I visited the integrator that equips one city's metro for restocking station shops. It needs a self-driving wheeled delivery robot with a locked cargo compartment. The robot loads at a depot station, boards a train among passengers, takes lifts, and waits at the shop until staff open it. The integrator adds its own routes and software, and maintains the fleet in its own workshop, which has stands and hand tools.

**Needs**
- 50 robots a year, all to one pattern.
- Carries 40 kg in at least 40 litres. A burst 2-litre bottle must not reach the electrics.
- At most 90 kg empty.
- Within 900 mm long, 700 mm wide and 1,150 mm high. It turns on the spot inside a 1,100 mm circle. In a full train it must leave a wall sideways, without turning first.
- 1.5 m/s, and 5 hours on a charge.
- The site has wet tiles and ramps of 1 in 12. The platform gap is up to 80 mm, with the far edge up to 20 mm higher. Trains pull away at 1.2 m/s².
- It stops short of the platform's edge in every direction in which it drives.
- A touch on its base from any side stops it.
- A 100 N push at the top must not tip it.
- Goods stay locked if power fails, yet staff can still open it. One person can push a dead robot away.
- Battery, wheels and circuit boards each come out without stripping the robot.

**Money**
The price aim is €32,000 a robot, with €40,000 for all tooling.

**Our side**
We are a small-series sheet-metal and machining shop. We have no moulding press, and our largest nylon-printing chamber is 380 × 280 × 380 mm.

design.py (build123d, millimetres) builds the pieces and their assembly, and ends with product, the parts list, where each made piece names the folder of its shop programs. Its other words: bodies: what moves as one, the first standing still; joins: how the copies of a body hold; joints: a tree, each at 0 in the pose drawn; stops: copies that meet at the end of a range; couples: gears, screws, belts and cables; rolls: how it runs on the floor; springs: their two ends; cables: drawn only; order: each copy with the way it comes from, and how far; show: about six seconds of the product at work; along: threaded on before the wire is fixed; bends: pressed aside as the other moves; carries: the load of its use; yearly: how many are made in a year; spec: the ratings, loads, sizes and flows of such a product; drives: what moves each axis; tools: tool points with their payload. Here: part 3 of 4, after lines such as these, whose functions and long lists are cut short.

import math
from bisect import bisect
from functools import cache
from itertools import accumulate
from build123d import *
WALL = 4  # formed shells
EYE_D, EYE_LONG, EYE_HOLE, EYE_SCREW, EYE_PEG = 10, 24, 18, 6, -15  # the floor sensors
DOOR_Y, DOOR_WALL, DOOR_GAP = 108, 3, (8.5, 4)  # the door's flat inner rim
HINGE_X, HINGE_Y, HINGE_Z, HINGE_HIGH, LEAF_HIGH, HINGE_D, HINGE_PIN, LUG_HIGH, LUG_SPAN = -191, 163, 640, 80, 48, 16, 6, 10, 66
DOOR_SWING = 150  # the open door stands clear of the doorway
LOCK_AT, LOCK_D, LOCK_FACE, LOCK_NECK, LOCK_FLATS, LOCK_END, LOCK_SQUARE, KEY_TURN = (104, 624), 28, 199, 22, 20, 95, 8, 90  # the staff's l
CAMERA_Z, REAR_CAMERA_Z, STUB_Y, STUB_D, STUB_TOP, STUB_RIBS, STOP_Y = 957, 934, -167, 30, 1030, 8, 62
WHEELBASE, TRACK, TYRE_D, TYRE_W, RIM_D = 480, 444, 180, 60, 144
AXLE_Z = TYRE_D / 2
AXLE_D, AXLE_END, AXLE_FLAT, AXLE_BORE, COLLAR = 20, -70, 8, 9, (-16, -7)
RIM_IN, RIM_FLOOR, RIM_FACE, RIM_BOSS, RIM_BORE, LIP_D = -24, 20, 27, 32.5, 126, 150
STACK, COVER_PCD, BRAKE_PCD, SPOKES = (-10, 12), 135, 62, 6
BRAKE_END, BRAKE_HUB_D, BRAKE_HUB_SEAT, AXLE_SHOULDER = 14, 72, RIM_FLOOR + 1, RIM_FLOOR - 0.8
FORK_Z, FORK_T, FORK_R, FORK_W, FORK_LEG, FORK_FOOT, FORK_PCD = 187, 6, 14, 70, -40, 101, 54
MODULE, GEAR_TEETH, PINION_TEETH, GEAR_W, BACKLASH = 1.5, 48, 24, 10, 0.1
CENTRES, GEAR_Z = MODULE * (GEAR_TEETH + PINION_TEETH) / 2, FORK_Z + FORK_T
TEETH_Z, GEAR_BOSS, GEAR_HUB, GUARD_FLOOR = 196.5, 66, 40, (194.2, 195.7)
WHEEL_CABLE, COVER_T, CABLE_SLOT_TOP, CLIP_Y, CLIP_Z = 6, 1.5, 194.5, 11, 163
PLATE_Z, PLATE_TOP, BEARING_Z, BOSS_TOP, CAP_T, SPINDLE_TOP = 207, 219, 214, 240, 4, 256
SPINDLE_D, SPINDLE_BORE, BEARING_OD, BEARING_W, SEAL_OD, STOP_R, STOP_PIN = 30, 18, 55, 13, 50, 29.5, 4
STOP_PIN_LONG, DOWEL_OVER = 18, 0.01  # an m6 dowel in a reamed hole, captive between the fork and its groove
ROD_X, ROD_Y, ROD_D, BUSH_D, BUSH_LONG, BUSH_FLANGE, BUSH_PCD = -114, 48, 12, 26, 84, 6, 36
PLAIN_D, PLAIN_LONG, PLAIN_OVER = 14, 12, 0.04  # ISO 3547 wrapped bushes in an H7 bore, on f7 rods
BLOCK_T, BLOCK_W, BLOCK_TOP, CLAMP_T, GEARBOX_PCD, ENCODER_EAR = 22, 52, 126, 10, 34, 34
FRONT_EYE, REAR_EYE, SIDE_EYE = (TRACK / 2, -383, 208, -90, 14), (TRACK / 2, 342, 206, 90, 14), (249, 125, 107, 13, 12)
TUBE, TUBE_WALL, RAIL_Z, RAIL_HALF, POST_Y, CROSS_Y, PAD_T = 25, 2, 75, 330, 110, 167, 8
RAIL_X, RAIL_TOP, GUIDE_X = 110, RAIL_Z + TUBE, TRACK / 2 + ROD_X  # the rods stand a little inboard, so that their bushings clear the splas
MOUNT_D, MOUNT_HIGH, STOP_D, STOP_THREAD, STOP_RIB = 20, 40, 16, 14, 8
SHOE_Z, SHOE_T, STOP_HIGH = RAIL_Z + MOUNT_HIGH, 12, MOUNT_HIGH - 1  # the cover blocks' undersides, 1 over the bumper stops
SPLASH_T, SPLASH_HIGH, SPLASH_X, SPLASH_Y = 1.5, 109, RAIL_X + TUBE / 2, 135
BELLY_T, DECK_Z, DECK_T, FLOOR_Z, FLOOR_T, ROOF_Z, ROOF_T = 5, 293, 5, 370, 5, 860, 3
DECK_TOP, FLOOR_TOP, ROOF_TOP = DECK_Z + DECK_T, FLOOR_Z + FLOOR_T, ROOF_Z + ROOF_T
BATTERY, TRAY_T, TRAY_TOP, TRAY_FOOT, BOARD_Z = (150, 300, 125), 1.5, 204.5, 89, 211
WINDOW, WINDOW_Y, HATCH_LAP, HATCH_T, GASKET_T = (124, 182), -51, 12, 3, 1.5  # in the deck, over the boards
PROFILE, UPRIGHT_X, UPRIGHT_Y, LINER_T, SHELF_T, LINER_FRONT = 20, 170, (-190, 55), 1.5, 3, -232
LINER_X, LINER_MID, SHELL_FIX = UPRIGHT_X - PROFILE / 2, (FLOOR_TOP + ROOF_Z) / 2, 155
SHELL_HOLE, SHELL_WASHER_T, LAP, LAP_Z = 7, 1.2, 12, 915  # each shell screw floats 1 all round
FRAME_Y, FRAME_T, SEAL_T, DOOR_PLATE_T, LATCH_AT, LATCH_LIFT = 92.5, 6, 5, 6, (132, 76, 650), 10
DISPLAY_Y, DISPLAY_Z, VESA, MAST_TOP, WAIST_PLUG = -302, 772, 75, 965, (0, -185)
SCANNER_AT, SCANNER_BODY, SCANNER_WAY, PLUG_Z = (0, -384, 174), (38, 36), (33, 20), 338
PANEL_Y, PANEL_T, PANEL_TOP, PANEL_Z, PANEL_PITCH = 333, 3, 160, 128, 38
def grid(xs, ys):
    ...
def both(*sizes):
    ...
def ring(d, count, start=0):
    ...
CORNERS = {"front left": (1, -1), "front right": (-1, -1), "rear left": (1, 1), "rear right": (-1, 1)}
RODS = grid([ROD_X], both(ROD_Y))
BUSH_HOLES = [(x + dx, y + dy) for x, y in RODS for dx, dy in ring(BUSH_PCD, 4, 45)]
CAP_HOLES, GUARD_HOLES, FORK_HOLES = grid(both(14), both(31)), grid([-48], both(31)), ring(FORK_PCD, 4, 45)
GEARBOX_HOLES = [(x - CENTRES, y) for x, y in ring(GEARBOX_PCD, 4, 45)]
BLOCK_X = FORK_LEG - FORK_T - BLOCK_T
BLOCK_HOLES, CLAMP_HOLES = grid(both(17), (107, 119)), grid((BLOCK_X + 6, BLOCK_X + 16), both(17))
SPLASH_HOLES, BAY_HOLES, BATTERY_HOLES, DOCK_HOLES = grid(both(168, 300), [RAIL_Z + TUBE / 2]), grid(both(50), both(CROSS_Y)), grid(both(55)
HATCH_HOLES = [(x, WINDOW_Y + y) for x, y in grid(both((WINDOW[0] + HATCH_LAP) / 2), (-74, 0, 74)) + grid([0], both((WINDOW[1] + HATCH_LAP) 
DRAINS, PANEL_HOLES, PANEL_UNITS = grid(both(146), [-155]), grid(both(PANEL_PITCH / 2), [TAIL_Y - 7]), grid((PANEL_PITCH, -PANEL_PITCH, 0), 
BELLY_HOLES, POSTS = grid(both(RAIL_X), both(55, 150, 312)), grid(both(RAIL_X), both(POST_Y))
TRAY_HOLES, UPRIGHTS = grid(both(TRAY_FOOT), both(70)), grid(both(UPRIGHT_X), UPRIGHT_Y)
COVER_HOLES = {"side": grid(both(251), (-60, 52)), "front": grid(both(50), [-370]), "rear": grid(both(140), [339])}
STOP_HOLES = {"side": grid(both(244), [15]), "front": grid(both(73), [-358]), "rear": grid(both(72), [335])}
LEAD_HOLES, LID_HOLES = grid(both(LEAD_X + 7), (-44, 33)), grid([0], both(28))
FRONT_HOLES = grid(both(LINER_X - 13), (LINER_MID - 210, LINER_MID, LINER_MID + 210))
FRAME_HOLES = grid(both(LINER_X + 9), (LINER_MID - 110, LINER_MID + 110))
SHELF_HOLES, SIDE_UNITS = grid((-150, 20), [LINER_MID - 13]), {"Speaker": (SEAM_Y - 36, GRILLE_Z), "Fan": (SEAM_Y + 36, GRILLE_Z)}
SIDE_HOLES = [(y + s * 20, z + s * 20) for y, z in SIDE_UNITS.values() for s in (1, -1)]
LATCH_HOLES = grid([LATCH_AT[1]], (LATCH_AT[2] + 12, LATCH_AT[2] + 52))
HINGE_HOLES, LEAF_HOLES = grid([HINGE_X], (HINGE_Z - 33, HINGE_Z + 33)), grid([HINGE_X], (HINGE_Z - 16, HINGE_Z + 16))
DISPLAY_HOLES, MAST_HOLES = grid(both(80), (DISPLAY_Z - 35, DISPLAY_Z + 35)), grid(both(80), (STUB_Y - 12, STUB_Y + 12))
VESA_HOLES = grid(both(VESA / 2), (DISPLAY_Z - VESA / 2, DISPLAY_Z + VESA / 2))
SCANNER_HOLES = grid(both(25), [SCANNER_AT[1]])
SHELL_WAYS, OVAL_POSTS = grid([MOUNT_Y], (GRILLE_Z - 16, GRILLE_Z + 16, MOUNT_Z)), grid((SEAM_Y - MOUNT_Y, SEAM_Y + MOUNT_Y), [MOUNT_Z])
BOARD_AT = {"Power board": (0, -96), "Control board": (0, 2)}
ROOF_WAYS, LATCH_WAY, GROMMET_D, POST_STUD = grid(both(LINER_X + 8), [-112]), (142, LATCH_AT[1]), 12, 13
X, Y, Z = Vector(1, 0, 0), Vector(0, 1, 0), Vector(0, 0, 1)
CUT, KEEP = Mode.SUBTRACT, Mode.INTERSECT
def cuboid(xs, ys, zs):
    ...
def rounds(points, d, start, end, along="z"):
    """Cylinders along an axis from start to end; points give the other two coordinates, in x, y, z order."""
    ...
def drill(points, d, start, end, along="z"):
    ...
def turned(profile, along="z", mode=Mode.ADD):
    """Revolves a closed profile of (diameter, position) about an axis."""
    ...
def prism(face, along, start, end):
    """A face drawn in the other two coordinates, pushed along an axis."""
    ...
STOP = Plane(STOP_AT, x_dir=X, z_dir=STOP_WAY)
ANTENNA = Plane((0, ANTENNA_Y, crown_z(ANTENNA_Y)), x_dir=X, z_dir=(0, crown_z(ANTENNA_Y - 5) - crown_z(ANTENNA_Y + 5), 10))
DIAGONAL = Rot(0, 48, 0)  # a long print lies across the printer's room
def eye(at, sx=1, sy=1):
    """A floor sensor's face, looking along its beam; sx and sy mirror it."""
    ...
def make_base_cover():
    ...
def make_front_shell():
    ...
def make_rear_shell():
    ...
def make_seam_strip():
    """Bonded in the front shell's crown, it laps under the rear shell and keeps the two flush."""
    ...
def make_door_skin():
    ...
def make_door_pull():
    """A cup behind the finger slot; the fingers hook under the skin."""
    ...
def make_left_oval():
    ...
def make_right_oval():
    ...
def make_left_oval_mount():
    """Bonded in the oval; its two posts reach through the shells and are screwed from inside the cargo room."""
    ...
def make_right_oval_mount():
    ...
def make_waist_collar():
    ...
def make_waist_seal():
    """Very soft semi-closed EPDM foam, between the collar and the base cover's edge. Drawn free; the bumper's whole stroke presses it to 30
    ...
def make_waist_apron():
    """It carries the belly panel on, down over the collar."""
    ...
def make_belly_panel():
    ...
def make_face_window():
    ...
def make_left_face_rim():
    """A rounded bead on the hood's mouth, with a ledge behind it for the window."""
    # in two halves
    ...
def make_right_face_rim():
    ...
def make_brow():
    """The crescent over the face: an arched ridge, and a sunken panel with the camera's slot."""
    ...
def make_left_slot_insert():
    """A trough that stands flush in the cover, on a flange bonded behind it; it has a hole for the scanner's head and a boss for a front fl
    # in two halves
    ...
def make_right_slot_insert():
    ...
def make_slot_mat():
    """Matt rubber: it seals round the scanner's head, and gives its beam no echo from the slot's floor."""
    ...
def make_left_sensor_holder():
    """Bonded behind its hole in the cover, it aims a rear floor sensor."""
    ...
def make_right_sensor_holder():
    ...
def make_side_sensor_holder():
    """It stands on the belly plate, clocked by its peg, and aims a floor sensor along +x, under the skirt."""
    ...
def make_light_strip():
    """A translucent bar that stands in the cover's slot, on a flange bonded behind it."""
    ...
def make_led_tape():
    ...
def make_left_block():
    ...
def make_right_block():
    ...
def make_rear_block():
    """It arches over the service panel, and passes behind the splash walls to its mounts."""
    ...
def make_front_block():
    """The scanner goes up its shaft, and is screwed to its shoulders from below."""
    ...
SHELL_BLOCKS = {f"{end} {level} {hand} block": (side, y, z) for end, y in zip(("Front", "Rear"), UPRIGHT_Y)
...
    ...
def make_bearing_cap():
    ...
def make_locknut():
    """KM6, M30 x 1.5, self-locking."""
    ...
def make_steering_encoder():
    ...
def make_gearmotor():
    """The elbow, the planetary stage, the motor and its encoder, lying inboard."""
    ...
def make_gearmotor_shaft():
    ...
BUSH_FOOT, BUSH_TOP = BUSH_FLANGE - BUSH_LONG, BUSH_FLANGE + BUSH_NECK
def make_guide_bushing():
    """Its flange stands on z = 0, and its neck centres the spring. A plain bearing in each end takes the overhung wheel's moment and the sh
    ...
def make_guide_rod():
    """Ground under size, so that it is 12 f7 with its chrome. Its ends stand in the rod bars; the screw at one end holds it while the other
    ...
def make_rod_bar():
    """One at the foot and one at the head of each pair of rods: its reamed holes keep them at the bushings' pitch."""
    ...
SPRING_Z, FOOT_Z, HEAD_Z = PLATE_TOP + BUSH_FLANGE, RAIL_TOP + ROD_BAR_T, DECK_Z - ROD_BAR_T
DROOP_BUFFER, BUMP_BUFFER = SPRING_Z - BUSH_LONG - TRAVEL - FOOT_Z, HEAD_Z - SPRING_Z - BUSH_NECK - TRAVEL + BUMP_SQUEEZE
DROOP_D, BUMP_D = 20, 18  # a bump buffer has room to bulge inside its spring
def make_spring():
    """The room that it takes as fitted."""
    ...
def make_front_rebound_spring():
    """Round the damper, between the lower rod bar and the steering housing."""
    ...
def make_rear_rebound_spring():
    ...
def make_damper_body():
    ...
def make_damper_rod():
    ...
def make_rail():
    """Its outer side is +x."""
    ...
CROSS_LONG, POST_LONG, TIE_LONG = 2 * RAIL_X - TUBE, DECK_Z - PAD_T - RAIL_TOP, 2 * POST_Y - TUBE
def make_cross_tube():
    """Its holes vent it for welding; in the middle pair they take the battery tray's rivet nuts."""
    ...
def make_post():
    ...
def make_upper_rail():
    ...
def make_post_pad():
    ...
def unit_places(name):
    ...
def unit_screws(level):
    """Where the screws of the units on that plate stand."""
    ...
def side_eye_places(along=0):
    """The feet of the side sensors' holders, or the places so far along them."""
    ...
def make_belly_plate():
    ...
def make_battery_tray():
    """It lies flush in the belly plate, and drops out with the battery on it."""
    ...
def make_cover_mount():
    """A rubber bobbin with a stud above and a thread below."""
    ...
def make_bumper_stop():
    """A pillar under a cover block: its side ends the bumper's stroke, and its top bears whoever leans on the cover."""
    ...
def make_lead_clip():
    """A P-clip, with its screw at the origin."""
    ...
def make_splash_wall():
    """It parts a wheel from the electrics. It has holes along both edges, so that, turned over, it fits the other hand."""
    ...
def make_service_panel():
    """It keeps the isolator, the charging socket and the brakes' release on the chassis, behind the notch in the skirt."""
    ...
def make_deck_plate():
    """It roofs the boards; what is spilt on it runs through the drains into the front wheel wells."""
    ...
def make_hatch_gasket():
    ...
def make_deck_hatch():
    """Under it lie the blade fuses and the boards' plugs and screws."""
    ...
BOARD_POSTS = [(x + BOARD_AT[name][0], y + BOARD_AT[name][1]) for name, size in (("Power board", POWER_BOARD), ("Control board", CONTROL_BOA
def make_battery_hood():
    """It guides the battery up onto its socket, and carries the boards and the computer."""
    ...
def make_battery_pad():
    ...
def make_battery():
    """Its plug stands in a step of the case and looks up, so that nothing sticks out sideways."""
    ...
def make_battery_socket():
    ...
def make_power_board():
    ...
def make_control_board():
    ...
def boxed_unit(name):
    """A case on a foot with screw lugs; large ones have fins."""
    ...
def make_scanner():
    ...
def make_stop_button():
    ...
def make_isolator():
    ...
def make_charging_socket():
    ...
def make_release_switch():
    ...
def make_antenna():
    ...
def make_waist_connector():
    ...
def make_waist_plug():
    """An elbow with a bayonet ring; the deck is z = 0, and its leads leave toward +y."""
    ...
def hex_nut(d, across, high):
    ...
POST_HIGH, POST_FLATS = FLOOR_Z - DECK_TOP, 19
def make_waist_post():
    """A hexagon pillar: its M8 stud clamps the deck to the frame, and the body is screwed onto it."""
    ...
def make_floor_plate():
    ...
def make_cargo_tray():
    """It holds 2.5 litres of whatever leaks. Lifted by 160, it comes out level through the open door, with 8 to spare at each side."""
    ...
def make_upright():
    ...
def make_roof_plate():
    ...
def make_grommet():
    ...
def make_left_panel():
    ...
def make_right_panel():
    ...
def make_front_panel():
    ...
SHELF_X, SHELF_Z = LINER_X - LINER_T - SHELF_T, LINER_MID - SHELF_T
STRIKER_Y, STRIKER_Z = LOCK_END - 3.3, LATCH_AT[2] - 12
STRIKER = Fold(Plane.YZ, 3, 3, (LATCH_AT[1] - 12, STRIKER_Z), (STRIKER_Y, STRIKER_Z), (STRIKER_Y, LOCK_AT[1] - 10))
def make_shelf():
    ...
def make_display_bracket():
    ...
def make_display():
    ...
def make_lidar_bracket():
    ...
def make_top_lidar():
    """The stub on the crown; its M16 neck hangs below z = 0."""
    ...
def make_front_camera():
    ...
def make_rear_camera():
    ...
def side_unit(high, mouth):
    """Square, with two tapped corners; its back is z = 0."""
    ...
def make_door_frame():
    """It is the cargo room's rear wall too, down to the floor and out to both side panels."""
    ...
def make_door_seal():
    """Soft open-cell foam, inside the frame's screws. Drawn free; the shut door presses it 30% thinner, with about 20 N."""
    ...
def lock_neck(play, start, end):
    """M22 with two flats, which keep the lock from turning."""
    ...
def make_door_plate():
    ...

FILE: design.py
def lock_lug(d, zs):
    """A part of a ring behind the key's face: the plug's lug is a quarter of it, and runs in a half."""
    x, z = LOCK_AT
    return rounds([LOCK_AT], d, LOCK_FACE - 13, LOCK_FACE - 10, "y")[0] & cuboid((x, x + d), (DOOR_Y, LOCK_FACE), [z + v for v in zs])


def make_lock_housing():
    with BuildPart() as part:
        add(rounds([LOCK_AT], LOCK_D, DOOR_Y, LOCK_FACE, "y"))
        chamfer(part.edges().filter_by(GeomType.CIRCLE).sort_by(Axis.Y)[-1], 1)
        add(lock_neck(0, LOCK_END, DOOR_Y))
        drill([LOCK_AT], 14, LOCK_END, LOCK_FACE, "y")
        drill([LOCK_AT], 18, LOCK_FACE - 10, LOCK_FACE, "y")
        add(lock_lug(18, both(10)), mode=CUT)
    return part.part


def lock_square(play, start):
    (x, z), half = LOCK_AT, (LOCK_SQUARE + play) / 2
    return cuboid((x - half, x + half), (start, STRIKER_Y + STRIKER.t), (z - half, z + half))


def make_lock_plug():
    """The key's cylinder and its spindle; with the key drawn, its tumblers hold it shut."""
    x, z = LOCK_AT
    with BuildPart() as part:
        add([*rounds([LOCK_AT], 13.9, STRIKER_Y + STRIKER.t, LOCK_FACE, "y"), *rounds([LOCK_AT], 17.9, LOCK_FACE - 10, LOCK_FACE, "y"), lock_lug(17.9, (0, 10)), lock_square(0, STRIKER_Y + 0.3)])
        add(cuboid((x - 1, x + 1), (LOCK_FACE - 8, LOCK_FACE), (z - 4, z + 4)), mode=CUT)
        drill([LOCK_AT], 5, STRIKER_Y, STRIKER_Y + 18, "y")
    return part.part


def make_striker():
    """Only the front bar of its window bears on the bolt. It is the cam of the staff's lock: a quarter turn of the key swings it down off the bolt, with no power."""
    with BuildPart() as part:
        add(STRIKER.solid(LOCK_AT[0] - 10, LATCH_AT[0] + 14))
        with BuildSketch(Plane.XY.offset(STRIKER_Z)), Locations((LATCH_AT[0] - 2, LATCH_AT[1] + 0.4)):
            RectangleRounded(20, 11, 2)
        extrude(amount=STRIKER.t, mode=CUT)
        add(lock_square(0.2, STRIKER_Y), mode=CUT)
    return part.part


def make_latch_case():
    x, y, z = LATCH_AT
    with BuildPart() as part:
        add(cuboid((x - 14, LINER_X - LINER_T), (y - 14, y + 14), (z, z + 64)))
        drill([(x, y)], 10.2, z, z + 36)
        drill([(x, y)], 13.2, z + 33 - LATCH_LIFT, z + 36)
        drill(LATCH_HOLES, 4, LINER_X - 11, LINER_X, "x")
    return part.part


def make_latch_bolt():
    """Sprung down onto its collar; its bevel starts 2 above the striker, so the door clicks shut. Lifted, it clears the striker by 3."""
    x, y, z = LATCH_AT
    with BuildPart() as part:
        add(rounds([(x, y)], 10, z - 16, z + 36 - LATCH_LIFT))
        add(rounds([(x, y)], 13, z + 33 - LATCH_LIFT, z + 36 - LATCH_LIFT))
        split(bisect_by=Plane((x, y - 4, z - 16), z_dir=(0, -1, 1)))
    return part.part


def hinge_leaf(y, zs):
    with BuildPart() as part:
        add([cuboid((HINGE_X - HINGE_D / 2, HINGE_X + HINGE_D / 2), (y, HINGE_Y), zs), *rounds([(HINGE_X, HINGE_Y)], HINGE_D, *zs)])
    return part.part


def hinge_sector(start, end, r, zs):
    with BuildSketch() as sketch:
        Polygon((0, 0), *((r * math.cos(a := math.radians(start + (end - start) * k / 4)), r * math.sin(a)) for k in range(5)), align=None)
    return Pos(HINGE_X, HINGE_Y) * prism(sketch.face(), "z", *zs)


def make_hinge_base():
    """Two posts on one blind pin, screwed from behind the frame, where the shell covers the heads.

    A lug on each post ends the swing; 100 N at the door's edge presses them with 70 MPa."""
    low, half, inner = FRAME_Y + FRAME_T, HINGE_HIGH / 2, LEAF_HIGH / 2 + 0.3
    with BuildPart() as part:
        for s in (1, -1):
            add([hinge_leaf(low, (HINGE_Z + s * inner, HINGE_Z + s * half)), hinge_sector(DOOR_SWING, DOOR_SWING + LUG_SPAN, HINGE_D / 2, sorted((HINGE_Z + s * (inner - LUG_HIGH), HINGE_Z + s * inner)))])
        add(rounds([(HINGE_X, HINGE_Y)], HINGE_PIN, HINGE_Z - inner - 3, HINGE_Z + inner + 3))
        drill(HINGE_HOLES, 6, low, low + 16, "y")
    return part.part


def make_hinge_leaf():
    half = LEAF_HIGH / 2
    with BuildPart() as part:
        add(hinge_leaf(DOOR_Y, (HINGE_Z - half, HINGE_Z + half)))
        add([cuboid((HINGE_X - HINGE_D, HINGE_X + HINGE_D), (HINGE_Y, HINGE_Y + HINGE_D), (HINGE_Z + s * (half - LUG_HIGH), HINGE_Z + s * (half + 1))) for s in (1, -1)], mode=CUT)
        add([hinge_sector(DOOR_SWING, DOOR_SWING + LUG_SPAN + 4, HINGE_D, sorted((HINGE_Z + s * (half - LUG_HIGH), HINGE_Z + s * (half + 1)))) for s in (1, -1)], mode=CUT)
        drill([(HINGE_X, HINGE_Y)], HINGE_PIN + 0.06, HINGE_Z - half, HINGE_Z + half)
        drill(LEAF_HOLES, 5, DOOR_Y, DOOR_Y + 12, "y")
    return part.part


# ---------------------------------------------------------------- standard parts
HEADS = {"ISO4762": {3: (5.5, 3), 4: (7, 4), 5: (8.5, 5), 6: (10, 6)}, "ISO7380": {3: (5.7, 1.65), 4: (7.6, 2.2), 5: (9.5, 2.75), 6: (10.5, 3.3), 8: (14, 4.4)}, "ISO10642": {4: (8.96, 2.48)}}


@cache
def screw(name):
    """By its catalogue name, such as ISO4762 M4x12."""
    kind, size = name.split()
    d, long = map(int, size[1:].split("x"))
    wide, high = HEADS[kind][d]
    head = {"ISO4762": [(d, 0), (wide, 0), (wide, 0.9 * high), (0.9 * wide, high), (0, high)],
            "ISO7380": [(d, 0), (wide, 0), (wide, 0.15 * high), (0.85 * wide, 0.55 * high), (0.55 * wide, high), (0, high)],
            "ISO10642": [(d, -high), (wide, 0), (0, 0)]}[kind]
    with BuildPart() as part:
        turned([(0, -long), (0.8 * d, -long), (d, 0.1 * d - long), *head])
        with BuildSketch(Plane.XY.offset(head[-1][1])):
            RegularPolygon(d * (0.38 if kind == "ISO4762" else 0.28), 6, major_radius=False)
        extrude(amount=-0.55 * high, mode=CUT)
    return part.part


def make_tapping_screw():
    with BuildPart() as part:
        turned([(0, -9.5), (0.8, -9.5), (4.2, -6.1), (4.2, 0), (8, 0), (8, 2), (5.2, 3.5), (0, 3.5)])
    return part.part


def make_clinch_nut():
    with BuildPart() as part:
        turned([(4, -0.9), (5.4, -0.9), (5.4, 0), (7.9, 0), (7.9, 2), (4, 2)])
    return part.part


def bearing_rings(bore, outside, wide):
    """Inner and outer ring; the balls count with the outer one."""
    split_at = bore + 0.32 * (outside - bore)
    with BuildPart() as outer:
        turned([(split_at + 0.1, 0.3), (outside - 0.6 * (split_at - bore), 0.3), (outside - 0.6 * (split_at - bore), 0), (outside, 0), (outside, wide),
                (outside - 0.6 * (split_at - bore), wide), (outside - 0.6 * (split_at - bore), wide - 0.3), (split_at + 0.1, wide - 0.3)])
    return sleeve(bore, split_at, 0, wide), outer.part


# ---------------------------------------------------------------- places
def facing(points, level, way):
    """Places whose z looks along way (an axis or its opposite), at that level; points give the other two coordinates."""
    k = [abs(v) for v in way].index(1)
    return [Location(Plane((*p[:k], level, *p[k:]), z_dir=way)) for p in points]


def each(parents, places, shape):
    return [HERE * parent * place * shape for parent in parents for place in places]


def put_at(places, shape):
    return [HERE * place * shape for place in places]


HERE = Rot(0, 0, -90)
CORNER = [Pos(sx * TRACK / 2, sy * WHEELBASE / 2) * Rot(0, 0, 90 - 90 * sx) for sx, sy in CORNERS.values()]
HUB = [corner * Pos(0, 0, AXLE_Z) for corner in CORNER]
PINION = Pos(-CENTRES, 0) * Rot(0, 0, 180 / PINION_TEETH)
SIDES = (1, -1)
COVER_SCREWS, STOP_SCREWS = sum(COVER_HOLES.values(), []), sum(STOP_HOLES.values(), [])
LEVELS = (RAIL_Z, BOARD_Z, ROOF_TOP)
EYES = [*(eye(at, side) for at in (FRONT_EYE, REAR_EYE) for side in SIDES), *(eye(SIDE_EYE, sx, sy) for sx, sy in CORNERS.values())]
WELLS = [Pos(0, 0, RAIL_Z + SPLASH_HIGH / 2) * Rot(90 - 90 * sy, 90 - 90 * sx, 0) for sx, sy in CORNERS.values()]
SERVICE_PLACES = facing(PANEL_UNITS, PANEL_Y, Y)


def on_sides(points, x, outward):
    return [place for s in SIDES for place in facing(points, s * x, X * (s if outward else -s))]


def side_places(name):
    return [Location(Plane((s * LINER_X, *SIDE_UNITS[name]), x_dir=Y if s > 0 else Z, z_dir=X * s)) for s in SIDES]


if __name__ == "__main__":
    steering_inner, steering_outer = bearing_rings(SPINDLE_D, BEARING_OD, BEARING_W)
    large_inner, large_outer = bearing_rings(AXLE_D, 42, 12)
    small_inner, small_outer = bearing_rings(17, 35, 10)

    steering_seats = [Pos(0, 0, BEARING_Z + k * BEARING_W) for k in range(2)]
    clinch_nut, panel_nut = make_clinch_nut(), hex_nut(22, 26, 5)
    assembly = Compound(children=[
        *put_at([Pos(s * RAIL_X, 0, RAIL_Z + TUBE / 2) * Rot(0, 0, 90 - 90 * s) for s in SIDES], make_rail()),  # Rail
        *put_at([Pos(0, y, RAIL_Z + TUBE / 2) * Rot(0, 90, 0) for y in both(CROSS_Y, RAIL_HALF - TUBE / 2 - 4)], make_cross_tube()),  # Cross tube
        *put_at([Pos(x, y, RAIL_TOP + POST_LONG / 2) for x, y in POSTS], make_post()),  # Post
        *put_at([Pos(x, 0, DECK_Z - PAD_T - TUBE) * Rot(90, 0, 0) for x in both(RAIL_X)], make_upper_rail()),  # Upper rail
        *put_at(facing(POSTS, DECK_Z - PAD_T, Z), make_post_pad()),  # Post pad
        *put_at(facing(BELLY_HOLES + BAY_HOLES, RAIL_Z, Z), sleeve(6, 9, 0, 14)),  # Rivet nut
        HERE * make_belly_plate(),  # Belly plate-1
        *put_at(facing(BELLY_HOLES, RAIL_Z - BELLY_T, -Z), screw("ISO7380 M6x16")),  # Belly screw
        *put_at(WELLS, make_splash_wall()),  # Splash wall
        *put_at(on_sides(SPLASH_HOLES, SPLASH_X + SPLASH_T, True), make_tapping_screw()),  # Splash screw
        HERE * make_service_panel(),  # Service panel-1
        *put_at(facing(PANEL_HOLES, RAIL_Z + PANEL_T, Z), screw("ISO7380 M4x8")),  # Panel screw
        HERE * SERVICE_PLACES[0] * make_isolator(),  # Isolator switch-1
        HERE * SERVICE_PLACES[1] * make_charging_socket(),  # Charging socket-1
        HERE * SERVICE_PLACES[2] * make_release_switch(),  # Release switch-1
        HERE * make_battery_tray(),  # Battery tray-1
        *put_at(facing(BAY_HOLES, RAIL_Z - BELLY_T, -Z), screw("ISO7380 M6x16")),  # Tray screw
        *put_at(facing(BATTERY_HOLES, RAIL_Z - BELLY_T, -Z), screw("ISO7380 M6x12")),  # Battery screw
        HERE * make_battery(),  # Battery-1
        HERE * make_battery_pad(),  # Battery pad-1
        HERE * make_battery_hood(),  # Battery hood-1
        HERE * make_battery_socket(),  # Battery socket-1
        *put_at(facing(DOCK_HOLES, TRAY_TOP, Z), screw("ISO7380 M4x8")),  # Socket screw
        *put_at(facing(TRAY_HOLES, RAIL_Z + TRAY_T, Z), screw("ISO4762 M4x6")),  # Hood screw
        *put_at(facing(BOARD_POSTS, TRAY_TOP - TRAY_T, Z), sleeve(3, 4.2, 0, 8)),  # Board standoff
        *put_at(facing(unit_screws(BOARD_Z), TRAY_TOP - TRAY_T, Z), sleeve(4, 7.1, 0, 8)),  # Computer standoff
        HERE * Pos(*BOARD_AT["Power board"], BOARD_Z) * make_power_board(),  # Power board-1
        HERE * Pos(*BOARD_AT["Control board"], BOARD_Z) * make_control_board(),  # Control board-1
        *put_at(facing(BOARD_POSTS, BOARD_Z + 1.6, Z), screw("ISO7380 M3x8")),  # Board screw
        *put_at(unit_places("Computer"), boxed_unit("Computer")),  # Computer
        *put_at(unit_places("Motor drive"), boxed_unit("Motor drive")),  # Motor drive
        *put_at(unit_places("Contactor"), boxed_unit("Contactor")),  # Contactor
        *put_at(unit_places("Main fuse"), boxed_unit("Main fuse")),  # Main fuse
        *put_at(unit_places("Safety relay"), boxed_unit("Safety relay")),  # Safety relay
        *put_at(unit_places("Converter 24 V"), boxed_unit("Converter 24 V")),  # Converter 24 V
        *put_at(unit_places("Converter 12 V"), boxed_unit("Converter 12 V")),  # Converter 12 V
        *put_at(unit_places("Converter 5 V"), boxed_unit("Converter 5 V")),  # Converter 5 V
        *put_at(unit_places("Ultrasonic sensor"), boxed_unit("Ultrasonic sensor")),  # Ultrasonic sensor
        *put_at(unit_places("Bumper switch"), boxed_unit("Bumper switch")),  # Bumper switch
        *put_at(unit_places("Release battery"), boxed_unit("Release battery")),  # Release battery
        *put_at(unit_places("Cover connector"), boxed_unit("Cover connector")),  # Cover connector
        *put_at([p for z in LEVELS[:2] for p in facing(unit_screws(z), z + 3, Z)], screw("ISO7380 M4x8")),  # Unit screw
        *put_at(facing(STOP_SCREWS, RAIL_Z, Z), make_bumper_stop()),  # Bumper stop
        *put_at(facing(STOP_SCREWS, RAIL_Z - BELLY_T, -Z), screw("ISO7380 M8x16")),  # Stop screw
        *put_at(side_eye_places(), make_side_sensor_holder()),  # Side sensor holder
        *put_at([place * Pos(0, 0, 3) for place in side_eye_places(EYE_SCREW)], screw("ISO7380 M4x8")),  # Holder screw
        *put_at([Pos(x, y, RAIL_Z) * Rot(0, 0, 180 * (x < 0)) for x, y in LEAD_HOLES], make_lead_clip()),  # Lead clip
        *put_at(facing(LEAD_HOLES, RAIL_Z + 2, Z), screw("ISO7380 M4x8")),  # Lead clip screw
        # the four wheels
        *put_at(HUB, make_axle()),  # Axle
        *each(HUB, [Pos(3, 0, -12)], key(5, 14)),  # Axle key
        *each(HUB, [Pos(sum(COLLAR) / 2, 0, AXLE_BORE / 2)], sleeve(6.2, 6.95, 0, 9)),  # Lead sleeve
        *put_at(HUB, make_stator()),  # Wheel stator
        *put_at(HUB, make_brake_body()),  # Brake
        *put_at(HUB, make_brake_hub()),  # Brake hub
        *put_at(HUB, sleeve(17.2, 22, AXLE_SHOULDER, RIM_FLOOR, "x")),  # Wave washer
        *each(HUB, facing(ring(BRAKE_PCD, 2), COLLAR[1], -X), screw("ISO4762 M4x12")),  # Brake screw
        *put_at(HUB, make_wheel_encoder_head()),  # Wheel encoder head
        *put_at(HUB, sleeve(50.1, 66, RIM_IN + 5, RIM_IN + 10, "x")),  # Wheel encoder ring
        *each(HUB, facing([(0, 0)], RIM_FLOOR, X), small_inner),  # Outboard bearing inner
        *each(HUB, facing([(0, 0)], RIM_FLOOR, X), small_outer),  # Outboard bearing outer
        *each(HUB, facing([(0, 0)], COLLAR[0] - 12, X), large_inner),  # Inboard bearing inner
        *each(HUB, facing([(0, 0)], COLLAR[0] - 12, X), large_outer),  # Inboard bearing outer
        *put_at(HUB, make_rim()),  # Rim
        *put_at(HUB, make_magnet_ring()),  # Wheel rotor
        *put_at(HUB, make_tyre()),  # Tyre
        *each(HUB, facing(ring(BRAKE_PCD, 3), RIM_FACE, X), screw("ISO7380 M4x12")),  # Disc screw
        *put_at(HUB, make_hub_cover()),  # Hub cover
        *put_at(HUB, sleeve(AXLE_D, 30, RIM_IN - 10, RIM_IN - 5, "x")),  # Hub seal
        *each(HUB, facing(ring(COVER_PCD, SPOKES), RIM_IN - 4, -X), screw("ISO7380 M4x12")),  # Hub screw
        *put_at(HUB, make_motor_plug()),  # Motor plug
        # forks and steering
        *put_at(CORNER, make_fork()),  # Fork
        *put_at(CORNER, make_cable_cover()),  # Cable cover
        *each(CORNER, facing(LID_HOLES, FORK_Z - COVER_T, -Z), screw("ISO7380 M4x6")),  # Cable cover screw
        *each(CORNER, facing(FORK_HOLES, FORK_Z, -Z), screw("ISO7380 M6x16")),  # Fork screw
        *put_at(CORNER, make_cable_clip()),  # Cable clip
        *each(CORNER, facing([(CLIP_Y, CLIP_Z)], FORK_LEG - FORK_T - 2, -X), screw("ISO7380 M4x8")),  # Clip screw
        *put_at(CORNER, make_spindle_grommet()),  # Spindle grommet
        *put_at(CORNER, make_axle_block()),  # Axle block
        *each(CORNER, facing(BLOCK_HOLES, BLOCK_X, -X), screw("ISO4762 M6x30")),  # Block screw
        *put_at(CORNER, make_axle_clamp()),  # Axle clamp
        *each(CORNER, facing(CLAMP_HOLES, AXLE_Z - AXLE_FLAT - CLAMP_T, -Z), screw("ISO4762 M5x20")),  # Clamp screw
        *put_at(CORNER, make_spindle()),  # Spindle
        *each(CORNER, [Location(Plane((-11.5, 0, SPINDLE_KEY), x_dir=Z, z_dir=-X))], key(5, 16)),  # Spindle key
        *put_at(CORNER, make_steering_gear()),  # Steering gear
        *each(CORNER, [Pos(STOP_R, 0, GEAR_Z)], sleeve(0, STOP_PIN + DOWEL_OVER, 0, STOP_PIN_LONG)),  # Stop pin
        *put_at(CORNER, make_locknut()),  # Locknut
        *put_at(CORNER, sleeve(26.05, 38, BOSS_TOP + 9, SPINDLE_TOP - 1)),  # Steering encoder ring
        *each(CORNER, steering_seats, steering_inner),  # Steering bearing inner
        *each(CORNER, steering_seats, steering_outer),  # Steering bearing outer
        *put_at(CORNER, make_steering_housing()),  # Steering housing
        *put_at(CORNER, sleeve(GEAR_HUB, SEAL_OD, PLATE_Z, PLATE_Z + 5)),  # Steering seal
        *put_at(CORNER, make_gear_guard()),  # Gear guard
        *each(CORNER, facing(GUARD_HOLES, PLATE_Z - 4, -Z), screw("ISO7380 M4x12")),  # Guard screw
        *put_at(CORNER, make_bearing_cap()),  # Bearing cap
        *each(CORNER, facing(CAP_HOLES, BOSS_TOP + CAP_T, Z), screw("ISO4762 M4x12")),  # Cap screw
        *put_at(CORNER, make_steering_encoder()),  # Steering encoder
        *each(CORNER, facing(grid([0], both(ENCODER_EAR - 1)), BOSS_TOP + CAP_T + 2, Z), screw("ISO7380 M3x6")),  # Encoder screw
        *put_at(CORNER, make_gearmotor()),  # Steering gearmotor
        *each(CORNER, [PINION], make_gearmotor_shaft()),  # Gearmotor shaft
        *each(CORNER, facing(GEARBOX_HOLES, PLATE_Z + 4.5, -Z), screw("ISO4762 M4x16")),  # Gearbox screw
        *each(CORNER, [PINION], make_steering_pinion()),  # Steering pinion
        *each(CORNER, [PINION], sleeve(4.3, 12, SHAFT_END - 1.5, SHAFT_END - 0.5)),  # Pinion washer
        *each(CORNER, facing([(-CENTRES, 0)], SHAFT_END - 1.5, -Z), screw("ISO7380 M4x10")),  # Pinion screw
        # suspension
        *each(CORNER, facing(RODS, PLATE_TOP, Z), make_guide_bushing()),  # Guide bushing
        *each(CORNER, [p for z in (BUSH_FOOT, BUSH_TOP - PLAIN_LONG) for p in facing(RODS, PLATE_TOP + z, Z)], sleeve(ROD_D, PLAIN_D + PLAIN_OVER, 0, PLAIN_LONG)),  # Plain bearing
        *each(CORNER, facing(BUSH_HOLES, SPRING_Z, Z), screw("ISO4762 M4x16")),  # Bushing screw
        *each(CORNER, facing(RODS, RAIL_TOP, Z), make_guide_rod()),  # Guide rod
        *each(CORNER, [Pos(ROD_X, 0, z) for z in (RAIL_TOP, HEAD_Z)], make_rod_bar()),  # Rod bar
        *each(CORNER, facing([*RODS, (ROD_X, 0)], RAIL_TOP - TUBE_WALL, -Z), screw("ISO4762 M6x16")),  # Rod foot screw
        *each(CORNER, facing(RODS, DECK_TOP, Z), screw("ISO7380 M6x16")),  # Rod head screw
        *each(CORNER, facing(RODS, FOOT_Z, Z), sleeve(ROD_D - 0.4, DROOP_D, 0, DROOP_BUFFER)),  # Droop buffer
        *each(CORNER, facing(RODS, HEAD_Z - BUMP_BUFFER, Z), sleeve(ROD_D - 0.4, BUMP_D, 0, BUMP_BUFFER)),  # Bump buffer
        *each(CORNER, facing(RODS, SPRING_Z, Z), make_spring()),  # Spring
        *each(CORNER[:2], [Pos(ROD_X, 0, FOOT_Z)], make_front_rebound_spring()),  # Front rebound spring
        *each(CORNER[2:], [Pos(ROD_X, 0, FOOT_Z)], make_rear_rebound_spring()),  # Rear rebound spring
        *each(CORNER, [Pos(ROD_X, 0)], make_damper_body()),  # Damper body
        *each(CORNER, [Pos(ROD_X, 0)], make_damper_rod()),  # Damper rod
        HERE * make_deck_plate(),  # Deck plate-1
        HERE * make_hatch_gasket(),  # Hatch gasket-1
        HERE * make_deck_hatch(),  # Deck hatch-1
        *put_at(facing(HATCH_HOLES, DECK_TOP + GASKET_T + HATCH_T, Z), screw("ISO7380 M4x10")),  # Hatch screw
        HERE * Pos(*WAIST_PLUG, DECK_TOP) * make_waist_connector(),  # Waist connector-1
        HERE * Pos(*WAIST_PLUG, DECK_TOP) * make_waist_plug(),  # Waist plug-1
        HERE * Pos(*WAIST_PLUG, DECK_Z - 6) * hex_nut(30, 36, 6),  # Connector nut-1
        # base cover
        HERE * make_base_cover(),  # Base cover-1
        HERE * make_left_slot_insert(),  # Left slot insert-1
        HERE * make_right_slot_insert(),  # Right slot insert-1
        HERE * make_slot_mat(),  # Slot mat-1
        HERE * DIAGONAL.inverse() * make_light_strip(),  # Light strip-1
        HERE * make_led_tape(),  # LED tape-1
        HERE * make_left_sensor_holder(),  # Left sensor holder-1
        HERE * make_right_sensor_holder(),  # Right sensor holder-1
        *put_at([Location(plane) for plane in EYES], sleeve(0, EYE_D, -EYE_LONG, 0)),  # Floor sensor
        HERE * make_left_block(),  # Left cover block-1
        HERE * make_right_block(),  # Right cover block-1
        HERE * make_front_block(),  # Front cover block-1
        HERE * make_rear_block(),  # Rear cover block-1
        *put_at(facing(COVER_SCREWS, SHOE_Z, -Z), sleeve(6, 7, -10, 0)),  # Cover insert
        *put_at(facing(COVER_SCREWS, RAIL_Z, Z), make_cover_mount()),  # Cover mount
        *put_at(facing(COVER_SCREWS, RAIL_Z - BELLY_T, -Z), screw("ISO7380 M6x10")),  # Cover screw
        HERE * Pos(*SCANNER_AT) * make_scanner(),  # Front lidar-1
        *put_at(facing(SCANNER_HOLES, SCANNER_AT[2] + 3, -Z), sleeve(3, 4, -6, 0)),  # Lidar insert
        *put_at(facing(SCANNER_HOLES, SCANNER_AT[2], -Z), screw("ISO7380 M3x8")),  # Lidar screw
        *put_at([*facing(PANEL_UNITS, PANEL_Y - PANEL_T - 5, Y), Location(STOP.offset(-WALL - 5.25)), *facing([LOCK_AT], DOOR_Y - DOOR_PLATE_T - 5, Y)], panel_nut),  # Panel nut
        HERE * make_waist_collar(),  # Waist collar-1
        HERE * make_waist_seal(),  # Waist seal-1
        HERE * make_waist_apron(),  # Waist apron-1
        # body frame and cargo room
        *put_at(facing(POSTS, DECK_TOP, Z), make_waist_post()),  # Waist post
        HERE * make_floor_plate(),  # Floor plate-1
        *put_at(facing(POSTS, FLOOR_TOP, Z), screw("ISO7380 M8x16")),  # Body screw
        HERE * make_cargo_tray(),  # Cargo tray-1
        *put_at([Pos(x, y, LINER_MID) for x, y in UPRIGHTS], make_upright()),  # Upright
        *put_at(facing(UPRIGHTS, FLOOR_Z, -Z) + facing(UPRIGHTS, ROOF_TOP, Z), screw("ISO7380 M6x16")),  # Upright screw
        HERE * make_left_panel(),  # Left panel-1
        HERE * make_right_panel(),  # Right panel-1
        HERE * make_front_panel(),  # Front panel-1
        *put_at(facing(FRONT_HOLES, LINER_FRONT + LINER_T, Y), clinch_nut),  # Front nut
        *put_at(facing(FRONT_HOLES, LINER_FRONT - LINER_T, -Y), screw("ISO7380 M4x6")),  # Front screw
        HERE * make_shelf(),  # Shelf-1
        *put_at(on_sides(SHELF_HOLES, SHELF_X, False), clinch_nut),  # Shelf nut
        *put_at(on_sides(SHELF_HOLES, LINER_X, True), screw("ISO7380 M4x8")),  # Shelf screw
        *put_at(side_places("Speaker"), side_unit(24, 8)),  # Speaker
        *put_at(side_places("Fan"), side_unit(15, 43)),  # Fan
        *put_at(on_sides(SIDE_HOLES, LINER_X - LINER_T, False), screw("ISO7380 M4x8")),  # Side screw
        HERE * make_latch_case(),  # Latch case-1
        HERE * make_latch_bolt(),  # Latch bolt-1
        *put_at(facing(LATCH_HOLES, LINER_X, X), screw("ISO7380 M4x8")),  # Latch screw
        HERE * make_display_bracket(),  # Display bracket-1
        HERE * make_display(),  # Face display-1
        *put_at(facing(VESA_HOLES, DISPLAY_Y + LINER_T, Y), screw("ISO7380 M4x8")),  # Display screw
        *put_at(facing(DISPLAY_HOLES, LINER_FRONT - 2 * LINER_T, -Y), clinch_nut),  # Bracket nut
        *put_at(facing(DISPLAY_HOLES, LINER_FRONT, Y), screw("ISO7380 M4x6")),  # Bracket screw
        HERE * make_roof_plate(),  # Roof plate-1
        *put_at(facing([*ROOF_WAYS, LATCH_WAY], ROOF_Z, Z), make_grommet()),  # Grommet
        HERE * make_lidar_bracket(),  # Lidar bracket-1
        *put_at(unit_places("Modem"), boxed_unit("Modem")),  # Modem
        *put_at(unit_places("Body hub"), boxed_unit("Body hub")),  # Body hub
        *put_at(facing(MAST_HOLES + unit_screws(ROOF_TOP), ROOF_TOP + 3, Z), screw("ISO7380 M3x6")),  # Roof screw
        HERE * make_door_frame(),  # Door frame-1
        *put_at(facing(FRAME_HOLES, FRAME_Y - LINER_T, -Y), clinch_nut),  # Frame nut
        *put_at(facing(FRAME_HOLES, FRAME_Y + FRAME_T, Y), screw("ISO10642 M4x10")),  # Frame screw
        HERE * make_door_seal(),  # Door seal-1
        # shells
        HERE * make_front_shell(),  # Front shell-1
        HERE * make_rear_shell(),  # Rear shell-1
        HERE * make_seam_strip(),  # Seam strip-1
        HERE * make_front_lower_left_block(),  # Front lower left block-1
        HERE * make_front_lower_right_block(),  # Front lower right block-1
        HERE * make_front_upper_left_block(),  # Front upper left block-1
        HERE * make_front_upper_right_block(),  # Front upper right block-1
        HERE * make_rear_lower_left_block(),  # Rear lower left block-1
        HERE * make_rear_lower_right_block(),  # Rear lower right block-1
        HERE * make_rear_upper_left_block(),  # Rear upper left block-1
        HERE * make_rear_upper_right_block(),  # Rear upper right block-1
        *put_at([facing([at], s * (UPRIGHT_X + PROFILE / 2), -X * s)[0] for s, *at in SHELL_BLOCKS.values()], sleeve(5, 6, -8, 0)),  # Shell insert
        *put_at([facing([at], s * (LINER_X - LINER_T), -X * s)[0] for s, *at in SHELL_BLOCKS.values()], sleeve(5.3, 15, 0, SHELL_WASHER_T)),  # Shell washer
        *put_at([facing([at], s * (LINER_X - LINER_T - SHELL_WASHER_T), -X * s)[0] for s, *at in SHELL_BLOCKS.values()], screw("ISO7380 M5x30")),  # Shell screw
        HERE * make_left_face_rim(),  # Left face rim-1
        HERE * make_right_face_rim(),  # Right face rim-1
        HERE * make_face_window(),  # Face window-1
        HERE * make_brow(),  # Brow-1
        HERE * make_front_camera(),  # Front camera-1
        HERE * make_belly_panel(),  # Belly panel-1
        HERE * make_left_oval(),  # Left oval-1
        HERE * make_right_oval(),  # Right oval-1
        HERE * make_left_oval_mount(),  # Left oval mount-1
        HERE * make_right_oval_mount(),  # Right oval mount-1
        *put_at(on_sides(OVAL_POSTS, LINER_X, False), sleeve(4, 5, -8, 0)),  # Oval insert
        *put_at(on_sides(OVAL_POSTS, LINER_X - LINER_T, False), screw("ISO7380 M4x10")),  # Oval screw
        HERE * Pos(0, STUB_Y, MAST_TOP) * make_top_lidar(),  # Top lidar-1
        HERE * Pos(0, STUB_Y, MAST_TOP - ROOF_T - 8) * hex_nut(16, 24, 8),  # Lidar nut-1
        HERE * Location(STOP) * make_stop_button(),  # Stop button-1
        HERE * Location(ANTENNA) * make_antenna(),  # Antenna-1
        HERE * Location(ANTENNA.offset(-WALL - 8.15)) * hex_nut(16, 24, 8),  # Antenna nut-1
        HERE * make_rear_camera(),  # Rear camera-1
        # door
        HERE * make_door_skin(),  # Door skin-1
        HERE * make_door_pull(),  # Door pull-1
        HERE * make_door_plate(),  # Door plate-1
        HERE * make_striker(),  # Striker-1
        HERE * make_lock_housing(),  # Lock housing-1
        HERE * make_lock_plug(),  # Lock plug-1
        *put_at(facing([LOCK_AT], STRIKER_Y, -Y), sleeve(5.3, 15, 0, SHELL_WASHER_T)),  # Striker washer
        *put_at(facing([LOCK_AT], STRIKER_Y - SHELL_WASHER_T, -Y), screw("ISO7380 M5x16")),  # Striker screw
        HERE * make_hinge_base(),  # Hinge base-1
        HERE * make_hinge_leaf(),  # Hinge leaf-1
        *put_at(facing(LEAF_HOLES, DOOR_Y - DOOR_PLATE_T, -Y), screw("ISO7380 M5x16")),  # Leaf screw
        *put_at(facing(HINGE_HOLES, FRAME_Y, -Y), screw("ISO7380 M6x20")),  # Hinge screw
    ])


# ---------------------------------------------------------------- the product
def copies(name, count, first=1):
    return [f"{name}-{k}" for k in range(first, first + count)]


PER_CORNER = {"Brake screw": 2, "Disc screw": 3, "Hub screw": SPOKES, "Fork screw": 4, "Cable cover screw": 2, "Block screw": 4, "Clamp screw": 4, "Steering bearing inner": 2, "Steering bearing outer": 2,
              "Cap screw": 4, "Guard screw": 2, "Encoder screw": 2, "Gearbox screw": 4, "Guide bushing": 2, "Plain bearing": 4, "Bushing screw": 8, "Guide rod": 2, "Rod bar": 2, "Rod foot screw": 3, "Droop buffer": 2, "Bump buffer": 2, "Spring": 2}


def of(k, *names):
    """The copies of these pieces in corner k."""
    return [copy for name in names for n in [PER_CORNER.get(name, 1)] for copy in copies(name, n, k * n + 1)]


def stood(*p):
    """A point or direction of the robot, as it stands."""
    return [round(v, 4) + 0 for v in (HERE * Pos(*p)).position]


def made(material, finish, **more):
    return {"material": material, "finish": finish, **more}


def bought(name, finish, grams=None, **more):
    return {"bought": name, "finish": finish, **({"grams": grams} if grams else {}), **more}


def thread(d, pitch, start, end, male=False):
    return {"male": male, "d": d, "pitch": pitch, "from": list(start), "to": list(end)}


def tapped(points, start, end, along="z", size=(4, 0.7)):
    k = "xyz".index(along)
    return [thread(*size, (*p[:k], start, *p[k:]), (*p[:k], end, *p[k:])) for p in points]


def on_axis(d, pitch, start, end, male=False):
    return [thread(d, pitch, (0, 0, start), (0, 0, end), male)]


SILVER, WHITE, BLACK, DARK, ANODISED = "#b9babd paint", "#eeeee8 paint", "black plastic", "#232426 paint", "#1c1c1e anodised"
S235, S355, PLATE, SHEET, ALLOY = "mild steel S235", "structural steel S355", "aluminium 6061-T6", "aluminium 5052-H32", "alloy steel 42CrMo4"

MADE = {
    **{name: made(S235, DARK) for name in ("Rail", "Cross tube", "Post", "Upper rail")}, "Fork": made(S355, DARK),
    "Post pad": made(S235, DARK, threads=on_axis(8, 1.25, PAD_T, 0)),
    "Waist post": made("free-cutting steel 11SMnPb30", "zinc steel", threads=on_axis(8, 1.25, -3, -POST_STUD, True) + on_axis(8, 1.25, POST_HIGH, POST_HIGH - 16)),
    **{name: made(PLATE, "aluminium") for name in ("Deck plate", "Floor plate", "Roof plate", "Bearing cap", "Steering housing", "Guide bushing", "Rod bar", "Deck hatch")},
    **{name: made(PLATE, ANODISED) for name in ("Belly plate", "Battery tray", "Rim", "Hub cover", "Axle block", "Door frame", "Door plate")},
    **{name: made(SHEET, ANODISED) for name in ("Splash wall", "Service panel")},
    **{name: made(SHEET, "aluminium") for name in ("Left panel", "Right panel", "Front panel", "Shelf", "Display bracket", "Lidar bracket")},
    **{name: made(ALLOY, "blackened steel") for name in ("Axle", "Spindle", "Steering gear", "Steering pinion")},
    **{name: made("ABS", SILVER) for name in ("Base cover", "Front shell", "Rear shell")},
    **{name: made("ABS", WHITE) for name in ("Door skin", "Left oval", "Right oval")},
    **{name: made("PA12", BLACK) for name in ("Gear guard", "Door pull", "Left oval mount", "Right oval mount", "Left cover block", "Right cover block", "Front cover block", "Rear cover block", *SHELL_BLOCKS,
                                             "Left sensor holder", "Right sensor holder", "Side sensor holder", "Seam strip")},
    **{name: made("PA12", SILVER) for name in ("Left slot insert", "Right slot insert")}, "Slot mat": made("rubber EPDM", "black rubber"), "Waist seal": made("foam", "#a9aaad foam"),
    "Bumper stop": made(PLATE, ANODISED, threads=on_axis(8, 1.25, 0, STOP_THREAD)), "Front rebound spring": made("spring steel", "steel"), "Rear rebound spring": made("spring steel", "blackened steel"),
    "Waist collar": made("ABS", "#55565a paint"), "Brow": made("PA12", SILVER), "Waist apron": made("ABS", WHITE), "Cargo tray": made("ABS", "#d8d8d4 plastic"),
    "Face window": made("acrylic", "#06060e plastic"),
    **{name: made("PA12", "#e2e3e6 paint") for name in ("Left face rim", "Right face rim")},
    "Belly panel": made("PA12", WHITE), "Light strip": made("PA12", "#f2fbff plastic"), "Upright": made("aluminium 6063-T6", "aluminium"),
    "Battery hood": made("steel DC01", "zinc steel"), "Axle clamp": made(S355, "zinc steel"), "Striker": made("stainless steel 304", "stainless steel"),
    "Guide rod": made("hardened shaft steel", "chrome"), "Spring": made("spring steel", "steel"), "Cable cover": made("stainless steel 304", "stainless steel"), "Hatch gasket": made("rubber EPDM", "black rubber"),
    "Battery pad": made("foam", "black foam"), "Door seal": made("foam", "black foam"), "Power board": made("FR4", "green"), "Control board": made("FR4", "green")}
SCREWS = {"ISO7380 M6x16": ("Belly screw", "Tray screw", "Rod head screw", "Upright screw", "Fork screw"), "ISO7380 M6x20": ("Hinge screw",), "ISO7380 M6x12": ("Battery screw",),
          "ISO7380 M6x10": ("Cover screw",), "TAPPING 4.2x9.5": ("Splash screw",), "ISO4762 M4x6": ("Hood screw",), "ISO7380 M3x8": ("Board screw", "Lidar screw"),
          "ISO7380 M4x8": ("Unit screw", "Shelf screw", "Side screw", "Latch screw", "Display screw", "Panel screw", "Socket screw", "Clip screw", "Holder screw", "Lead clip screw"),
          "ISO4762 M4x12": ("Brake screw", "Cap screw"),
          "ISO7380 M4x12": ("Disc screw", "Hub screw", "Guard screw"), "ISO7380 M5x16": ("Leaf screw", "Striker screw"), "ISO4762 M6x30": ("Block screw",), "ISO4762 M5x20": ("Clamp screw",), "ISO7380 M3x6": ("Encoder screw", "Roof screw"),
          "ISO4762 M4x16": ("Gearbox screw", "Bushing screw"), "ISO4762 M6x16": ("Rod foot screw",), "ISO7380 M8x16": ("Body screw", "Stop screw"), "ISO7380 M4x6": ("Front screw", "Bracket screw", "Cable cover screw"),
          "ISO10642 M4x10": ("Frame screw",), "ISO7380 M4x10": ("Oval screw", "Pinion screw", "Hatch screw"), "ISO7380 M5x30": ("Shell screw",), "CLINCH M4": ("Front nut", "Shelf nut", "Bracket nut", "Frame nut"),
          "STANDOFF M3x8": ("Board standoff",), "STANDOFF M4x8": ("Computer standoff",), "INSERT M6x10": ("Cover insert",), "INSERT M5x8": ("Shell insert",), "INSERT M4x8": ("Oval insert",), "INSERT M3x6": ("Lidar insert",),
          "ISO4035 M16": ("Lidar nut", "Antenna nut"), "BEARING 6003": ("Outboard bearing inner", "Outboard bearing outer"), "BEARING 6004": ("Inboard bearing inner", "Inboard bearing outer")}
MOTOR = "frameless outer-rotor brushless hub motor 36 V 150 W, 27 slots, 30 magnets, 5 N m rated, 18 N m peak"
GEARMOTOR = "brushless servo gearmotor 36 V 100 W with encoder, right-angle planetary gearbox 25:1, 42 mm frame"
BRAKE, LATCH = "spring-applied brake 24 V 20 W 8 N m, with splined hub", "solenoid bolt latch 12 V 10 W, locked without power, with door switch"
LOCK = "keyed quarter-turn cam lock with long housing, M22 neck, 8 mm square spindle"
HINGE, DAMPER = f"friction torque hinge 80 mm, rear-fixed, 2 N m, stop at {DOOR_SWING} degrees", "hydraulic damper 18 x 76, 50 mm stroke"
WHEEL_ENCODER, STEERING_ENCODER = "magnetic ring encoder, 4096 counts, 5 V", "absolute hollow-shaft ring encoder, 17 bit, 5 V"
WAIST_PAIR = "keyed bayonet connector M30, 26 poles, IP67: bulkhead socket and elbow plug"
STEERING_BEARING = "angular-contact ball bearing 7006, 30 x 55 x 13"
BOUGHT = {
    **{name: {"bought": standard} for standard, names in SCREWS.items() for name in names},
    "Rivet nut": bought("flush rivet nut M6", "zinc steel", threads=on_axis(6, 1, 0, 14)),
    "Battery": bought("LiFePO4 battery pack 38.4 V 20 Ah with management board, protection, thermistors and a fused charge port that blocks reverse current", "#1f3f77 paint", 8000,
                      threads=tapped(BATTERY_HOLES, RAIL_Z, RAIL_Z + 10, size=(6, 1))),
    "Battery socket": bought("floating blind-mate socket, 2 x 80 A, 2 x 15 A and 3 signal poles", BLACK, 60, threads=tapped(DOCK_HOLES, TRAY_TOP - TRAY_T - 9, TRAY_TOP - TRAY_T)),
    "Release battery": bought("NiMH standby pack 24 V 0.8 Ah with trickle charger and 5 A fuse", BLACK, 290),
    "Release switch": bought("key switch 24 V 6 A, one closing and two opening contacts, 22 mm", BLACK, 45, threads=on_axis(22, 1, 0, -14, True)),
    "Cover connector": bought("keyed 12-pole plug and socket on a foot, IP67", BLACK, 35),
    "Bumper switch": bought("ball plunger switch 24 V 1 A for cam operation, two positive-opening contacts, 1 to open and 6 of travel, IP67", BLACK, 24),
    "Cover mount": bought("anti-vibration bobbin mount 20 x 40, M6 male and female steel ends, 40 Shore, 1.7 N/mm in shear", BLACK, 24,
                          threads=on_axis(6, 1, 0, 6.5) + on_axis(6, 1, MOUNT_HIGH, MOUNT_HIGH + 10, True)),
    "Computer": bought("fanless computer 12 V 25 W with inertial unit", ANODISED, 650),
    "Motor drive": bought("two-channel brushless servo drive 48 V 15 A, CAN, with brake output and release input, IP65", ANODISED, 330),
    "Contactor": bought("sealed DC contactor 48 V 80 A with precharge, coil 24 V", BLACK, 260), "Main fuse": bought("covered fuse holder with 60 A 58 V fuse", "#b02820 plastic", 60),
    "Safety relay": bought("two-channel safety relay 24 V 6 A with inputs for a stop button and four bumper switches, IP54", "#e8c020 plastic", 160),
    **{f"Converter {v} V": bought(f"potted DC converter 36 V to {v} V {w} W", "aluminium", 130) for v, w in ((24, 100), (12, 100), (5, 25))},
    "Ultrasonic sensor": bought("ultrasonic range sensor 5 V, IP67", BLACK, 15), "Floor sensor": bought("infrared time-of-flight floor range sensor 5 V, 4 m, 100 Hz, 2 degree beam, 10 mm barrel", BLACK, 6),
    "Modem": bought("cellular and Wi-Fi modem 12 V 5 W", BLACK, 110), "Antenna": bought("cellular and Wi-Fi puck antenna, M16 neck", "#eeeee8 plastic", 35, threads=on_axis(16, 2, 0, -15, True)),
    "Body hub": bought("Ethernet, USB and audio hub 12 V 3 W with terminal strip", BLACK, 120),
    "Wheel stator": bought(MOTOR, "copper", 820), "Wheel rotor": bought(MOTOR, "steel", 340),
    "Brake": bought(BRAKE, "steel", 380, threads=tapped(ring(BRAKE_PCD, 2), -3, 7, "x")), "Brake hub": bought(BRAKE, "steel", 160, threads=tapped(ring(BRAKE_PCD, 3), BRAKE_HUB_SEAT, BRAKE_END + 1, "x")),
    "Wave washer": bought("wave spring washer 17 x 22, 1.5 free, 150 N at 0.8", "blackened steel", material="spring steel"),
    "Wheel encoder head": bought(WHEEL_ENCODER, BLACK, 4), "Wheel encoder ring": bought(WHEEL_ENCODER, BLACK, 20),
    "Tyre": bought("solid rubber press-on tyre, 180 x 60 when stretched onto a 144 rim", "black rubber", 510, material="rubber"),
    "Hub seal": bought("lip seal 20 x 30 x 5", "black rubber", material="rubber NBR"), "Steering seal": bought("lip seal 40 x 50 x 5", "black rubber", material="rubber NBR"),
    "Lead sleeve": bought("silicone cable bush 6 x 7 x 9", "white plastic", material="silicone"),
    "Grommet": bought("cable grommet 8 x 12 x 3", "black rubber", material="rubber"), "Spindle grommet": bought("split strain-relief grommet 6 x 18", "black rubber", material="rubber"),
    "Cable clip": bought("nylon P-clip 6 mm", BLACK, material="PA6"), "Lead clip": bought("nylon P-clip 3 mm", BLACK, material="PA6"),
    "Motor plug": bought("keyed elbow socket, 3 x 15 A and 8 signal poles", BLACK, 12),
    "Axle key": bought("parallel key DIN 6885 A 5 x 5 x 14", "steel"), "Spindle key": bought("parallel key DIN 6885 A 5 x 5 x 16", "steel"),
    "Locknut": bought("self-locking bearing nut KM6 M30 x 1.5", "steel", 40, threads=on_axis(30, 1.5, BOSS_TOP, BOSS_TOP + 7)),
    "Steering encoder": bought(STEERING_ENCODER, BLACK, 30), "Steering encoder ring": bought(STEERING_ENCODER, "steel", 18),
    "Steering bearing inner": bought(STEERING_BEARING, "steel", 40), "Steering bearing outer": bought(STEERING_BEARING, "steel", 75),
    "Steering gearmotor": bought(GEARMOTOR, ANODISED, 1050, threads=tapped(GEARBOX_HOLES, PLATE_TOP, PLATE_TOP + 11)),
    "Gearmotor shaft": bought(GEARMOTOR, "steel", 20, threads=on_axis(4, 0.7, SHAFT_END, SHAFT_END + 11)),
    "Pinion washer": bought("large washer ISO 7093 M4", "zinc steel"), **{name: bought("large washer ISO 7093 M5", "zinc steel") for name in ("Shell washer", "Striker washer")},
    "Lock housing": bought(LOCK, "chrome", 150, material="zinc", threads=[{**neck, "male": True} for neck in tapped([LOCK_AT], DOOR_Y, LOCK_END, "y", (LOCK_NECK, 1))]),
    "Lock plug": bought(LOCK, "chrome", 90, threads=tapped([LOCK_AT], STRIKER_Y + 0.3, STRIKER_Y + 18, "y", (5, 0.8))),
    "Plain bearing": bought(f"PTFE-lined steel-backed wrapped bush ISO 3547, {ROD_D} x {PLAIN_D} x {PLAIN_LONG}", "steel"),
    "Stop pin": bought(f"hardened dowel pin ISO 8734 {STOP_PIN} m6 x {STOP_PIN_LONG}", "steel"),
    **{name: bought(f"polyurethane buffer {d} x 12 x {long}, 95 Shore A", "#d8b040 rubber", material="rubber") for name, d, long in (("Droop buffer", DROOP_D, DROOP_BUFFER), ("Bump buffer", BUMP_D, BUMP_BUFFER))},
    "Damper body": bought(DAMPER, ANODISED, 55, threads=on_axis(6, 1, FOOT_Z, FOOT_Z + 16)),
    "Damper rod": bought(DAMPER, "chrome", 18, threads=on_axis(6, 1, PLATE_Z, PLATE_Z + 10, True)),
    "Waist connector": bought(WAIST_PAIR, BLACK, 60, threads=on_axis(30, 1.5, 0, -24, True)), "Waist plug": bought(WAIST_PAIR, BLACK, 55),
    "Connector nut": bought("panel nut M30 x 1.5", "brass", threads=on_axis(30, 1.5, 0, 6)), "Panel nut": bought("panel nut M22 x 1", "brass", threads=on_axis(22, 1, 0, 5)),
    "LED tape": bought("flexible white LED lamp strip 12 V 5 W", "white plastic", 15, material="PET"),
    "Front lidar": bought("2D lidar scanner 5 V 2 W, 12 m", BLACK, 50),
    "Top lidar": bought("panoramic 360 degree lidar 5 V 2 W, M16 neck", BLACK, 60, threads=on_axis(16, 2, 0, -14, True)),
    "Isolator switch": bought("battery isolator switch 60 V 63 A, 22 mm", BLACK, 70, threads=on_axis(22, 1, 0, -14, True)),
    "Charging socket": bought("keyed charging socket 60 V 10 A with cap and interlock contact, 22 mm", BLACK, 40, threads=on_axis(22, 1, 0, -14, True)),
    "Stop button": bought("emergency stop button, two channels, 22 mm", "#c0281e plastic", 45, threads=on_axis(22, 1, 0, -14, True)),
    "Speaker": bought("boxed speaker 50 mm 4 ohm 5 W", BLACK, 70, threads=tapped([(20, 20), (-20, -20)], 0, 9)),
    "Fan": bought("radial fan 50 x 15, 12 V 1.5 W", BLACK, 28, threads=tapped([(20, 20), (-20, -20)], 0, 9)),
    "Latch case": bought(LATCH, "zinc steel", 220, threads=tapped(LATCH_HOLES, LINER_X - 11, LINER_X - LINER_T, "x")), "Latch bolt": bought(LATCH, "steel", 24),
    "Face display": bought("LED face display 13 inch 12 V 12 W, VESA 75", BLACK, 800, threads=tapped(VESA_HOLES, DISPLAY_Y - 9, DISPLAY_Y, "y")),
    "Front camera": bought("USB depth camera 5 V 2 W", BLACK, 25), "Rear camera": bought("USB bullet camera 5 V 1 W, 8 mm", BLACK, 12),
    "Hinge base": bought(HINGE, BLACK, 210, material="zinc", threads=tapped(HINGE_HOLES, FRAME_Y + FRAME_T, FRAME_Y + FRAME_T + 16, "y", (6, 1))),
    "Hinge leaf": bought(HINGE, BLACK, 190, material="zinc", threads=tapped(LEAF_HOLES, DOOR_Y, DOOR_Y + 12, "y", (5, 0.8)))}

FOUR, REBOUND_SPRINGS = list(enumerate(CORNERS)), copies("Front rebound spring", 2) + copies("Rear rebound spring", 2)
BODIES, JOINTS, STOPS, COUPLES, SPRINGS, DRIVES, JOINS = {"frame": ["Rail-1"]}, [], [], [], [], [], []
